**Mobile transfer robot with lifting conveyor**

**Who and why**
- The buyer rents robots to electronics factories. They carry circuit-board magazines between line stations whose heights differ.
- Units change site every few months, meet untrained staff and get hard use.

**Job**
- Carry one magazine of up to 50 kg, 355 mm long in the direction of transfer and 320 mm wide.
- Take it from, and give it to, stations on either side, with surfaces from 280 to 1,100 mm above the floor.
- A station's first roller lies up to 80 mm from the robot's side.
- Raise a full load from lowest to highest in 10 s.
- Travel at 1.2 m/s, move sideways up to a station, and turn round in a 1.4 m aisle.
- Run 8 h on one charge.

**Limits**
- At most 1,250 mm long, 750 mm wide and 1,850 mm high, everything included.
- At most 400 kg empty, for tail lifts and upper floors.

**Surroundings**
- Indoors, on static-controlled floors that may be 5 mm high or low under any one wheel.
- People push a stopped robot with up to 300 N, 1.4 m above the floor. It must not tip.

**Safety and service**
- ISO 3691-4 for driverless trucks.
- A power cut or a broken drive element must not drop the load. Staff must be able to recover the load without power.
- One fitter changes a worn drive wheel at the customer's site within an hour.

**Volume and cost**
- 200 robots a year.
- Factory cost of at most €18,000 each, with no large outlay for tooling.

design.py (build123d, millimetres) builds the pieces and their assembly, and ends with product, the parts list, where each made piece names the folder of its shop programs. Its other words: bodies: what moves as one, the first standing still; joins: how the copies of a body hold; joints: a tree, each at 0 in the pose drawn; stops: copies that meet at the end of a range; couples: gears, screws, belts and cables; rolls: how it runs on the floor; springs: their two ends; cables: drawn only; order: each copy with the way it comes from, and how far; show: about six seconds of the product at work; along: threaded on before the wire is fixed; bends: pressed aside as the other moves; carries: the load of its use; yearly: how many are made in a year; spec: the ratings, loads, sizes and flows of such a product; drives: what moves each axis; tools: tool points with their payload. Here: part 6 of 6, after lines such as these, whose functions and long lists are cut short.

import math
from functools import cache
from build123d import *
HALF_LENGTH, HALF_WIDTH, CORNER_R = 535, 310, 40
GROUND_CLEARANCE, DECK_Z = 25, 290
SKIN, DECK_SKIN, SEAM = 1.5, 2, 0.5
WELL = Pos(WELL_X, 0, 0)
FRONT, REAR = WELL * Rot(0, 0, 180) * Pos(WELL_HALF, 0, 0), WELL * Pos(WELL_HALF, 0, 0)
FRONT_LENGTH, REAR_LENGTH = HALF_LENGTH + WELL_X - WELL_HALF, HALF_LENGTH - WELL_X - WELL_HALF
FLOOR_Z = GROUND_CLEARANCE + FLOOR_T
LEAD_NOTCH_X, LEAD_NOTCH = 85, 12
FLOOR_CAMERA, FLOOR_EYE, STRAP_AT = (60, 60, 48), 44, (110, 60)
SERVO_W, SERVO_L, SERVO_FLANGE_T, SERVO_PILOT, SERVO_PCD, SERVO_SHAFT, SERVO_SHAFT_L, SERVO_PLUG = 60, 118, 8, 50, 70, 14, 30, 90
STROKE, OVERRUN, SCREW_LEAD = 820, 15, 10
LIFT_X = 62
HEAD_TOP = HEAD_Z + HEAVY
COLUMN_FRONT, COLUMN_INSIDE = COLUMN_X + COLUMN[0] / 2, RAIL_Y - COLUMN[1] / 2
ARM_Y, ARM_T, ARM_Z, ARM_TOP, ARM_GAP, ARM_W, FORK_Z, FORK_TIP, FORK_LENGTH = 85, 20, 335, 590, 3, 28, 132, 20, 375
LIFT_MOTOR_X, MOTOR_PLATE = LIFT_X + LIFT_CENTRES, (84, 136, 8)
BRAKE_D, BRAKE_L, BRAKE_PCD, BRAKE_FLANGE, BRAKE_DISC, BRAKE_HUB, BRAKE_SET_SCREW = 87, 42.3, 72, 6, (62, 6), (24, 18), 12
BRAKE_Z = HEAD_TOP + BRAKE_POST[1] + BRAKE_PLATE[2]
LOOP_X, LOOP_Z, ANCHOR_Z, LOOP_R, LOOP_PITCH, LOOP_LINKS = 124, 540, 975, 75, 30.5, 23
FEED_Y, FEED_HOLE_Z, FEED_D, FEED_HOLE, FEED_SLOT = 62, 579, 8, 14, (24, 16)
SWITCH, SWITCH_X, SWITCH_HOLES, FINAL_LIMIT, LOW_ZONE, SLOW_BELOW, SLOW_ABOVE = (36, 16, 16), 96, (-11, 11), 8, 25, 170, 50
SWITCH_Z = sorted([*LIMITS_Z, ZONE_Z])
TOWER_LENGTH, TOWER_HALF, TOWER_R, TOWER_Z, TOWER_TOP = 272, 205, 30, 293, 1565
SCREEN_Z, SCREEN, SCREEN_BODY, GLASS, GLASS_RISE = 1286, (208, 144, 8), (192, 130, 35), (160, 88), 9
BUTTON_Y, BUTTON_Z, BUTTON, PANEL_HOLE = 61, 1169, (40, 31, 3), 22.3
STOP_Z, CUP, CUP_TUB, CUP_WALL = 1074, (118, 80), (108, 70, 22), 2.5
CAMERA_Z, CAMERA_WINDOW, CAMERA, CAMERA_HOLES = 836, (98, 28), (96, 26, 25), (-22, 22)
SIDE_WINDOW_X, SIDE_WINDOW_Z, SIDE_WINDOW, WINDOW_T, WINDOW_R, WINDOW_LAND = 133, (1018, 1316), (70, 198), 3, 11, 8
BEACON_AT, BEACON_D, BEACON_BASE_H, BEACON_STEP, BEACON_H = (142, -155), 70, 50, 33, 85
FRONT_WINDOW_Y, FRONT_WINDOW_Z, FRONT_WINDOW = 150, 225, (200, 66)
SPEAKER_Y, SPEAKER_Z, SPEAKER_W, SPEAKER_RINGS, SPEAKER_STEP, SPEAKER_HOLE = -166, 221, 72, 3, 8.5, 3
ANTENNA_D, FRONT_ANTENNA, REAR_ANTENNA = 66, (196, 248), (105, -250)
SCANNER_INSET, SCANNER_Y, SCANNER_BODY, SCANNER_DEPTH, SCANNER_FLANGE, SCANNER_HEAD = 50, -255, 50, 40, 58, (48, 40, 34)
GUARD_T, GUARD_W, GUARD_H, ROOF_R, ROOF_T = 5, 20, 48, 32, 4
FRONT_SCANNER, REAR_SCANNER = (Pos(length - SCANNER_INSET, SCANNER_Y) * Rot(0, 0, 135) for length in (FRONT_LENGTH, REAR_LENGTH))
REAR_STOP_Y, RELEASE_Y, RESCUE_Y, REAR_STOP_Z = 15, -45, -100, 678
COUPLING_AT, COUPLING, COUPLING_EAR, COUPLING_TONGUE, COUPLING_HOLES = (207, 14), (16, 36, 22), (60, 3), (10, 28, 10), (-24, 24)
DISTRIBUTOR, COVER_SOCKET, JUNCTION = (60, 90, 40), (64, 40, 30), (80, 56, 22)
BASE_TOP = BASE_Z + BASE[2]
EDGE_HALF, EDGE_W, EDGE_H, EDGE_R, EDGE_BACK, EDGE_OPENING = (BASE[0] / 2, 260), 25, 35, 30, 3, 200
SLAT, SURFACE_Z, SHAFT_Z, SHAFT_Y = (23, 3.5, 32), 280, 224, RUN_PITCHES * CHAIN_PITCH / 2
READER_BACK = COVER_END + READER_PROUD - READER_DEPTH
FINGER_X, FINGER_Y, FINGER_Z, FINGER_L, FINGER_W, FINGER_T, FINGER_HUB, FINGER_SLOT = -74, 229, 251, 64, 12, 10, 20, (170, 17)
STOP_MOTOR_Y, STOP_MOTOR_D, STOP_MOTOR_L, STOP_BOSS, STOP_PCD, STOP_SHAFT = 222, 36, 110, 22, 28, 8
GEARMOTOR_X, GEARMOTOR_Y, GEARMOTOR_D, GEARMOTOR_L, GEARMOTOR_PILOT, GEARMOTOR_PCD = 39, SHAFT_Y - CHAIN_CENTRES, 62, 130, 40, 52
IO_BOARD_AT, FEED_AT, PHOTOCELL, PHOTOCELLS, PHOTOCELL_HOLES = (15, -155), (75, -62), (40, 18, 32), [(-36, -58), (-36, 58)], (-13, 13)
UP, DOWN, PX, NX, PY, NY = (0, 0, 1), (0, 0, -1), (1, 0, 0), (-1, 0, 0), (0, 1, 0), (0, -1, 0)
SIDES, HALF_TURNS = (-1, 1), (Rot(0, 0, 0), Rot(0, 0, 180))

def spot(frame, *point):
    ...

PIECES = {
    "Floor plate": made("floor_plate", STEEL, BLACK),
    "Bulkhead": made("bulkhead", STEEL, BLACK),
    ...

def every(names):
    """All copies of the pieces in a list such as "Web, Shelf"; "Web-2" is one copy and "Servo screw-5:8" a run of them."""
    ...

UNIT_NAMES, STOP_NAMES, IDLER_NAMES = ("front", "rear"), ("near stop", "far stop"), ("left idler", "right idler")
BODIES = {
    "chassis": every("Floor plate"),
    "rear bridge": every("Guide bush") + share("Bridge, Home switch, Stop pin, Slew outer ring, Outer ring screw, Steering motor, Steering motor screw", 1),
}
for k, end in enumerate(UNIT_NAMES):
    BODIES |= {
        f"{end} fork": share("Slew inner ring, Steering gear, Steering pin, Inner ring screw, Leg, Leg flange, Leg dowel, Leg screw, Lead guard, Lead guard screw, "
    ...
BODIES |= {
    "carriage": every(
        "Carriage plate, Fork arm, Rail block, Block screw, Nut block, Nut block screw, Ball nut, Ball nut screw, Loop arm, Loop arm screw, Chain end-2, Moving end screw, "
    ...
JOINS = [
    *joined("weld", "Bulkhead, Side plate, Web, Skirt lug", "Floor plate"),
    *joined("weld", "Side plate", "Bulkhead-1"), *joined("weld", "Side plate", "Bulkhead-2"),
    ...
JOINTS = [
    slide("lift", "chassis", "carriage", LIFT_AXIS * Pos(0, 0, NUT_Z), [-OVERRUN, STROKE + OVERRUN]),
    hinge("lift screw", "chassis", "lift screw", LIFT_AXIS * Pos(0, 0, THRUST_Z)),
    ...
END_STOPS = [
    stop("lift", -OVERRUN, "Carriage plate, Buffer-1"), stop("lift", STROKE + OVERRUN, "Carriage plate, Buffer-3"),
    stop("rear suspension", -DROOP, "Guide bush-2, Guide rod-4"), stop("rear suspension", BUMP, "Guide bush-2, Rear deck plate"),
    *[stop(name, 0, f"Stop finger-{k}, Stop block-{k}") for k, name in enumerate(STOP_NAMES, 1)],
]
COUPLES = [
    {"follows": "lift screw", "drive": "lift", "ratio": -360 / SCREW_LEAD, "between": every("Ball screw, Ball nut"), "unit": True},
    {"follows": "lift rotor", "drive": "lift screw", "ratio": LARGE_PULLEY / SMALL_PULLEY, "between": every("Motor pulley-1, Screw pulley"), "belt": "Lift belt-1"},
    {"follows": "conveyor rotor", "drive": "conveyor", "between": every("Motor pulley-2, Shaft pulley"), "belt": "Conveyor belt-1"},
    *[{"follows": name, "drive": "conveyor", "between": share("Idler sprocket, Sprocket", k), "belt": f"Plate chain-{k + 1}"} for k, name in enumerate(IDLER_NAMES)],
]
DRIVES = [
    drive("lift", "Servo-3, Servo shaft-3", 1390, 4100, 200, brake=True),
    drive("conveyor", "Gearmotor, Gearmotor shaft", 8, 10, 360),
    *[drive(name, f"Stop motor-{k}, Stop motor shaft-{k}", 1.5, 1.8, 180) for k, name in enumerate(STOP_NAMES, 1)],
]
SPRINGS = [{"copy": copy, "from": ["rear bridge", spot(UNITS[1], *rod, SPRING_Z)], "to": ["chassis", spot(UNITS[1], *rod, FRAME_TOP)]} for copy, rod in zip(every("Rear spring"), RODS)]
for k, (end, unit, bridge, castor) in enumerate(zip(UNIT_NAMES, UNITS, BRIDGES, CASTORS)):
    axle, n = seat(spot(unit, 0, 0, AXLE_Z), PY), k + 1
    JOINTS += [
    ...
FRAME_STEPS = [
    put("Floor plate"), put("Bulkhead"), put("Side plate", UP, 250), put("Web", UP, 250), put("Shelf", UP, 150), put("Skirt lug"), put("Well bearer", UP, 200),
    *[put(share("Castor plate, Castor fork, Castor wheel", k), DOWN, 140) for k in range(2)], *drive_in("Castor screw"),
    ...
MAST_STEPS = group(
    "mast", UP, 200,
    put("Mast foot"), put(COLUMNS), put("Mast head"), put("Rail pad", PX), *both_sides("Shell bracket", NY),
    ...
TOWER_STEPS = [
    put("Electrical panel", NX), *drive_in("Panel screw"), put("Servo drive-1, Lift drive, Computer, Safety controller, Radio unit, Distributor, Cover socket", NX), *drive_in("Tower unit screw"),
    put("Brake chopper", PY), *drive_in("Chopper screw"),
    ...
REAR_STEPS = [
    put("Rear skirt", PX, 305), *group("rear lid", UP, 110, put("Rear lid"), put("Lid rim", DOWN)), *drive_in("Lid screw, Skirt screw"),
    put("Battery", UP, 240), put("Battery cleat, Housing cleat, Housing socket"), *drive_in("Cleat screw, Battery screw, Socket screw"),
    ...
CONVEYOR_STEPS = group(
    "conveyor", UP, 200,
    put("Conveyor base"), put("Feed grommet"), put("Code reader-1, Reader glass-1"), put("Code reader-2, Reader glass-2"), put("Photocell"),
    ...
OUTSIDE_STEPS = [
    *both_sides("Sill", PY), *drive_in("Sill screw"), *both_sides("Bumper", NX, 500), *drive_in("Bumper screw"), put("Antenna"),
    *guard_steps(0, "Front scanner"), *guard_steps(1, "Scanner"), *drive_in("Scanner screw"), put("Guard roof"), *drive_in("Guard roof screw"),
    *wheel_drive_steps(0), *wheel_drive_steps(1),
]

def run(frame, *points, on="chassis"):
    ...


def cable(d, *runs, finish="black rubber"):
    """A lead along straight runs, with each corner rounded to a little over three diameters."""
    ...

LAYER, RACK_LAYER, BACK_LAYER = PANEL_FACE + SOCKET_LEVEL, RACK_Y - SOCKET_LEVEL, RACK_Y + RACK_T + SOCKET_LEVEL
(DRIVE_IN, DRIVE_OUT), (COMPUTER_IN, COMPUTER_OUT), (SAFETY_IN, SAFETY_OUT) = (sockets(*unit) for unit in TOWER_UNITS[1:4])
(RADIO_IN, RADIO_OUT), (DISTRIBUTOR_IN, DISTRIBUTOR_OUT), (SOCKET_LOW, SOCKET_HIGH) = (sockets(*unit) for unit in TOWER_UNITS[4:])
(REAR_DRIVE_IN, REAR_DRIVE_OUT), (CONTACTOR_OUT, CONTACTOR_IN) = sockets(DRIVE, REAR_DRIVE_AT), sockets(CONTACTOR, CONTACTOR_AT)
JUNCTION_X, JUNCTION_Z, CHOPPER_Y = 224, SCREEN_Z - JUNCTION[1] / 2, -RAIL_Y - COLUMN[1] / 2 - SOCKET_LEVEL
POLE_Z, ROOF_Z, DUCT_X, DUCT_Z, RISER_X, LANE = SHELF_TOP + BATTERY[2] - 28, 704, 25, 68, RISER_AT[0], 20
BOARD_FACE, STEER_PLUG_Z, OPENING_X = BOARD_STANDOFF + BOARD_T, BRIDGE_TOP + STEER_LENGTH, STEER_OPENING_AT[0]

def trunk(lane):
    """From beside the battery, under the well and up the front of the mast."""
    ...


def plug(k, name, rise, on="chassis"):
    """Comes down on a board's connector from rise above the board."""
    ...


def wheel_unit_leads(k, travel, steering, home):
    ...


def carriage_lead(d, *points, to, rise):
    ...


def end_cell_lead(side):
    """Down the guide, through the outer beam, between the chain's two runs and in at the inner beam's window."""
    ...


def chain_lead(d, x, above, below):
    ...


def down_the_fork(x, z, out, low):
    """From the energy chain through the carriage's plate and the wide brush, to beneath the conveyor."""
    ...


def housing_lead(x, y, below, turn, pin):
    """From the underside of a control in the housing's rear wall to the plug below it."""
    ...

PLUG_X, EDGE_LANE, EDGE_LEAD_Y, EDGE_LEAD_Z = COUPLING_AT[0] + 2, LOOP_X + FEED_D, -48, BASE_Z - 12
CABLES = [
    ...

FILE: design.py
    housing_lead(182, REAR_STOP_Y, 8, 655, 14), housing_lead(194, RELEASE_Y, 9, 649, 0), housing_lead(194, RESCUE_Y, 9, 641, -12),
    cable(6, run(REAR, (PLUG_X, COUPLING_AT[1] + COUPLING[1] / 2, 305), (PLUG_X, BACK_LAYER + 36, 305)), plug(0, "housing", 40)),
    cable(8, plug(0, "controller", 58)[::-1], run(REAR, (45, BACK_LAYER + 54, 470), (45, BACK_LAYER + 40, ROOF_Z), (12, BACK_LAYER, ROOF_Z), (12, -60, ROOF_Z), (DUCT_X, -104, ROOF_Z)), trunk(2),
          run(FRONT, (RISER_X, -104, 830), (LAYER, -90, 890), (LAYER, -90, SAFETY_IN))),
    # Safe torque off and limited speed: to the rack drive (with its brake release), to the lift drive and to the tower wheel drive
    cable(6, run(REAR, (95, RACK_LAYER, REAR_DRIVE_OUT), (95, RACK_LAYER, 596), (95, BACK_LAYER + 54, 596)), plug(0, "drive", 58)),
    cable(5, run(FRONT, (LAYER, -66, SAFETY_IN), (LAYER, -66, 818), (LAYER, -112, 818), (LAYER, -112, 683), (LAYER, -76, 683), (LAYER, -76, DRIVE_OUT))),
    cable(5, run(FRONT, (LAYER, -51, SAFETY_IN), (LAYER, -51, 808), (243, -43, 808), (243, -43, 678), (228, 28, 655), (LAYER, 28, 655), (LAYER, 28, DRIVE_OUT))),
    # Brake release: from the stop board to the tower wheel drive
    cable(4, plug(0, "release", 24)[::-1], run(REAR, (125, BACK_LAYER + 20, 308), (9, BACK_LAYER + 20, 308), (9, -114, 335), (DUCT_X, -114, 310)), trunk(2.5),
          run(FRONT, (RISER_X, -94, 540), (261, -94, 580), (261, 80, 580), (236, 80, 648), (LAYER, 80, 648), (LAYER, 80, DRIVE_OUT))),
    *[cable(5, run(FRONT, (LAYER, y, low), (LAYER, y, high))) for y, low, high in (  # data
        (-40, DRIVE_OUT, COMPUTER_IN), (40, DRIVE_OUT, COMPUTER_IN), (-58, COMPUTER_OUT, SAFETY_IN), (62, COMPUTER_OUT, RADIO_IN))],

    *wheel_unit_leads(0, [(OPENING_X, 85, 340), (LAYER, 85, 410), (LAYER, 85, DRIVE_IN)], [(OPENING_X, 42, 390), (LAYER, 52, 425), (LAYER, 52, DRIVE_IN)],
                      [(128, 80, 378), (LAYER, 68, 420), (LAYER, 68, DRIVE_IN)]),
    *wheel_unit_leads(1, [(OPENING_X, 85, 325), (82, RACK_LAYER, 325), (82, RACK_LAYER, REAR_DRIVE_IN)], [(OPENING_X, 42, 396), (60, RACK_LAYER, 396), (60, RACK_LAYER, REAR_DRIVE_IN)],
                      [(128, 80, 310), (42, RACK_LAYER, 310), (42, RACK_LAYER, REAR_DRIVE_IN)]),
    # The mast's leads keep behind those of the cover, which is drawn off forward
    cable(8, run(FRONT, *[(LIFT_MOTOR_X + SERVO_W / 2 + 6, y, HEAD_TOP - SERVO_PLUG) for y in (-12, -60)], (LAYER, -146, HEAD_TOP - SERVO_PLUG), (LAYER, -146, 668),
                 (LAYER, -92, 668), (LAYER, -92, DRIVE_OUT)), finish="orange rubber"),
    cable(4, run(FRONT, (LIFT_X, -BRAKE_D / 2, BRAKE_Z + 25), (LIFT_X, -100, BRAKE_Z + 25), (LIFT_X, -100, 1480), (LAYER, -166, 1480), (LAYER, -166, 650), (LAYER, -103, 650), (LAYER, -103, DRIVE_OUT))),
    *[cable(3, run(FRONT, (SWITCH_X + SWITCH[0] / 2, COLUMN_INSIDE - 8, z), (x, COLUMN_INSIDE - 8, z), (x, COLUMN_INSIDE - 8, 1145), (x, y, 1145), (LAYER, y, 1145), (LAYER, y, SAFETY_OUT)))
      for z, x, y in zip(SWITCH_Z, (166, 162, 158, 150, 154), (-66, -70, -74, -82, -78))],
    chain_lead(FEED_D, LOOP_X, [(LAYER, -88, SAFETY_OUT), (LAYER, -88, 1165)],
               [down_the_fork(LOOP_X, FEED_HOLE_Z - FEED_D / 2, -17, FORK_Z), run(WELL, (*FEED_AT, FORK_Z), (*FEED_AT, BASE_TOP + BOARD_FACE + 40), on="carriage"), plug(1, "feed", 40, "carriage")]),
    chain_lead(4, EDGE_LANE, [(LAYER, -96, SAFETY_OUT), (LAYER, -96, 1154)],
               [down_the_fork(EDGE_LANE, FEED_HOLE_Z + FEED_D / 2, -25, EDGE_LEAD_Z),
                run(WELL, (-150, -FEED_Y, EDGE_LEAD_Z), (-110, EDGE_LEAD_Y, EDGE_LEAD_Z), (EDGE_HALF[0] - EDGE_W, EDGE_LEAD_Y, EDGE_LEAD_Z), on="carriage")]),

    carriage_lead(6, (-62, GEARMOTOR_Y - 28.5, SHAFT_Z), (-62, -95, SHAFT_Z), to="motor", rise=48),
    carriage_lead(4, (FINGER_X, STOP_MOTOR_L - STOP_MOTOR_Y, FINGER_Z), (FINGER_X, -92, FINGER_Z), (-40, -92, FINGER_Z), to="near stop", rise=73),
    carriage_lead(4, (FINGER_X, STOP_MOTOR_Y - STOP_MOTOR_L, FINGER_Z), (FINGER_X, 90, FINGER_Z), (FINGER_X, 50, 262), (FINGER_X, -50, 262), to="far stop", rise=86),
    carriage_lead(3, (-16, -58, 185), (22, -62, 185), (30, -90, 200), to="near cell", rise=25),
    carriage_lead(3, (-16, 58, 178), (1, 58, 178), (1, -80, 178), (10, -100, 205), to="far cell", rise=30),
    carriage_lead(4, (0, -READER_BACK, 200), (0, -230, 200), to="near reader", rise=25),
    carriage_lead(4, (-5, READER_BACK, 200), (-5, 150, 200), (-5, 110, 189), (-5, -60, 189), (0, -90, 210), to="far reader", rise=35),
    carriage_lead(4, *end_cell_lead(-1), to="near end", rise=30),
    carriage_lead(4, *end_cell_lead(1), (-72, 100, 180), (-72, -100, 180), to="far end", rise=36),

    cable(5, run(FRONT, (TOWER_LENGTH - SEAM - CAMERA[2], 41, CAMERA_Z), (LAYER, 41, CAMERA_Z), (LAYER, 41, COMPUTER_OUT))),
    cable(6, run(FRONT, (LAYER, 98, SOCKET_LOW), (LAYER, 98, 1036), (LAYER, 140, 1036), (LAYER, 140, 820), (LAYER, 80, 820), (LAYER, 80, COMPUTER_OUT))),
    cable(5, run(FRONT, (LAYER, 72, SOCKET_HIGH), (LAYER, 72, 1133), (LAYER, -61, 1133), (LAYER, -61, SAFETY_OUT))),
    cable(4, run(REAR, (70, -88, POLE_Z), (70, -88, 652), (DUCT_X, -134, 652)), trunk(3.5), run(FRONT, (RISER_X, -74, 1028), (RISER_X, 60, 1028), (LAYER, 78, 1028), (LAYER, 78, SOCKET_LOW))),
    # The cover's service loop, and the leads that stay in the cover
    cable(10, run(FRONT, (JUNCTION_X, 26, JUNCTION_Z), (JUNCTION_X, 26, 1215), (252, 178, 1215), (252, 178, 1000), (184, 178, 1000), (184, 178, 1160), (LAYER, 92, 1160), (LAYER, 92, SOCKET_HIGH))),
    cable(4, run(FRONT, (252, -18, SCREEN_Z - SCREEN_BODY[1] / 2), (252, -18, 1200), (JUNCTION_X, -18, 1200), (JUNCTION_X, -18, JUNCTION_Z))),
    *[cable(4, run(FRONT, (TOWER_LENGTH - 32, s * BUTTON_Y, BUTTON_Z), (JUNCTION_X, s * BUTTON_Y, BUTTON_Z), (JUNCTION_X, y, BUTTON_Z), (JUNCTION_X, y, JUNCTION_Z))) for s, y in zip(SIDES, (-30, 8))],
    cable(5, run(FRONT, (JUNCTION_X, -4, STOP_Z + 8), (JUNCTION_X, -4, JUNCTION_Z))),
    cable(4, run(FRONT, (*BEACON_AT, TOWER_TOP - 14), (*BEACON_AT, 1530), (JUNCTION_X, -185, 1530), (JUNCTION_X, -185, 1306), (JUNCTION_X, -JUNCTION[0] / 2, 1306))),
    *[cable(3, run(FRONT, (SIDE_WINDOW_X, s * (TOWER_HALF - 1.4), z), (SIDE_WINDOW_X, s * 190, z), (JUNCTION_X, s * 190, z), *[(JUNCTION_X, s * 190, top)] * (top > z), (JUNCTION_X, s * JUNCTION[0] / 2, top)))
      for s in SIDES for z, top in ((1060, 1268), (1298, 1298))],

    cable(3, run(FRONT, (FRONT_LENGTH - 1.4, FRONT_WINDOW_Y, FRONT_WINDOW_Z), (300, FRONT_WINDOW_Y, FRONT_WINDOW_Z), (300, -34, FRONT_WINDOW_Z), (248, -34, FRONT_WINDOW_Z),
                 (248, -34, 400), (248, 118, 500), (248, 118, 655), (LAYER, 75, 668), (LAYER, 75, COMPUTER_IN))),
    cable(4, run(FRONT, (*FRONT_ANTENNA, DECK_Z - 16), (*FRONT_ANTENNA, 255), (290, 180, 255), (290, -44, 255), (252, -44, 255), (252, -44, 410), (252, 108, 510), (252, 108, 845),
                 (LAYER, 100, 895), (LAYER, 100, RADIO_IN))),
    cable(4, run(REAR, (*REAR_ANTENNA, DECK_Z - 16), (*REAR_ANTENNA, 250), (29, -215, 250), (29, -144, 250)), trunk(4),
          run(FRONT, (RISER_X, -64, 420), (RISER_X, 96, 525), (RISER_X, 96, 845), (LAYER, 88, 895), (LAYER, 88, RADIO_IN))),
    cable(6, run(REAR * REAR_SCANNER, (0, 0, DECK_Z + GUARD_T - SCANNER_DEPTH), (0, 0, 222)), run(REAR, (30, -205, 222), (29, -124, 222)), trunk(3),
          run(FRONT, (RISER_X, -84, 835), (LAYER, -74, 890), (LAYER, -74, SAFETY_IN))),
    cable(6, run(FRONT * FRONT_SCANNER, (0, 0, DECK_Z + GUARD_T - SCANNER_DEPTH), (0, 0, 225)), run(FRONT, (253, -136, 225), (253, -136, 825), (LAYER, -104, 888), (LAYER, -104, SAFETY_IN))),
    *[cable(3, run(WELL, (x, HALF_WIDTH, FLOOR_Z + 4), (x, y + 50, FLOOR_Z + 4), (x - 30, y, 62)), run(FRONT, (21, -y, 62), (21, -y, 180), (190, -y, 180), (230, up, 180), (230, up, 845), (LAYER, end, 895), (LAYER, end, SAFETY_IN)))
      for x, y, up, end in ((-LEAD_NOTCH_X, 163, -134, -118), (LEAD_NOTCH_X, 156, -114, -112))],
    cable(5, run(WELL, (-FLOOR_CAMERA[0] / 2, 20, 55), (-150, 20, 55), (-185, 55, DUCT_Z)),
          run(FRONT, (DUCT_X, -55, DUCT_Z), (DUCT_X, -55, 200), (231, -52, 200), (231, -52, 655), (LAYER, -20, 665), (LAYER, -20, COMPUTER_IN))),
    cable(3, run(FRONT, (FRONT_LENGTH - SKIN - 33, SPEAKER_Y, SPEAKER_Z), (285, SPEAKER_Y, SPEAKER_Z), (253, -74, SPEAKER_Z), (253, -74, 660), (LAYER, -60, 670), (LAYER, -60, COMPUTER_IN))),
]

product = {
    "name": "Mobile transfer robot with lifting conveyor",
    "yearly": 200,
    "pieces": PIECES,
    "bodies": BODIES,
    "joins": JOINS,
    "joints": JOINTS,
    "stops": END_STOPS,
    "couples": COUPLES,
    "springs": SPRINGS,
    "bends": [every("Narrow brush, Fork arm-1"), every("Wide brush, Fork arm-2")],
    "drives": DRIVES,
    "tools": [{"on": "Plate chain-1", "at": spot(WELL, 0, 0, SURFACE_Z), "payload_kg": 50}],
    "rolls": {"along": PX, "wheels": [[f"{end} {joint}", f"{piece}-{k}"] for k, end in enumerate(UNIT_NAMES, 1) for joint, piece in (("travel", "Tyre"), ("castor wheel", "Castor wheel"))]},
    "cables": CABLES,
    "order": FRAME_STEPS + MAST_STEPS + TOWER_STEPS + REAR_STEPS + CONVEYOR_STEPS + OUTSIDE_STEPS,
    "show": [
        {"move": {"roll": 600}, "seconds": 1.2},
        {"move": {"front steering": 90, "rear steering": 90}, "seconds": 0.8},
        {"move": {"lift": STROKE}, "seconds": 1.6},
        {"move": {"conveyor": -7}, "seconds": 0.2},  # the load backs off the finger
        {"move": {"near stop": 90, "far stop": 90}, "seconds": 0.4},
        {"move": {"conveyor": 540}, "seconds": 1.2, "steady": True},
        {"move": {"lift": 0, "near stop": 0, "far stop": 0, "front steering": 0, "rear steering": 0}, "seconds": 1.3},
    ],
    "carries": [{"on": every("Wear strip"), "newtons": 500}],  # the load stands on the slats, which slide on these strips
    "spec": {"size": [1100, 650, 1650], "grams": 375000, "volts": 48, "watts": 220, "run_hours": 8},
}
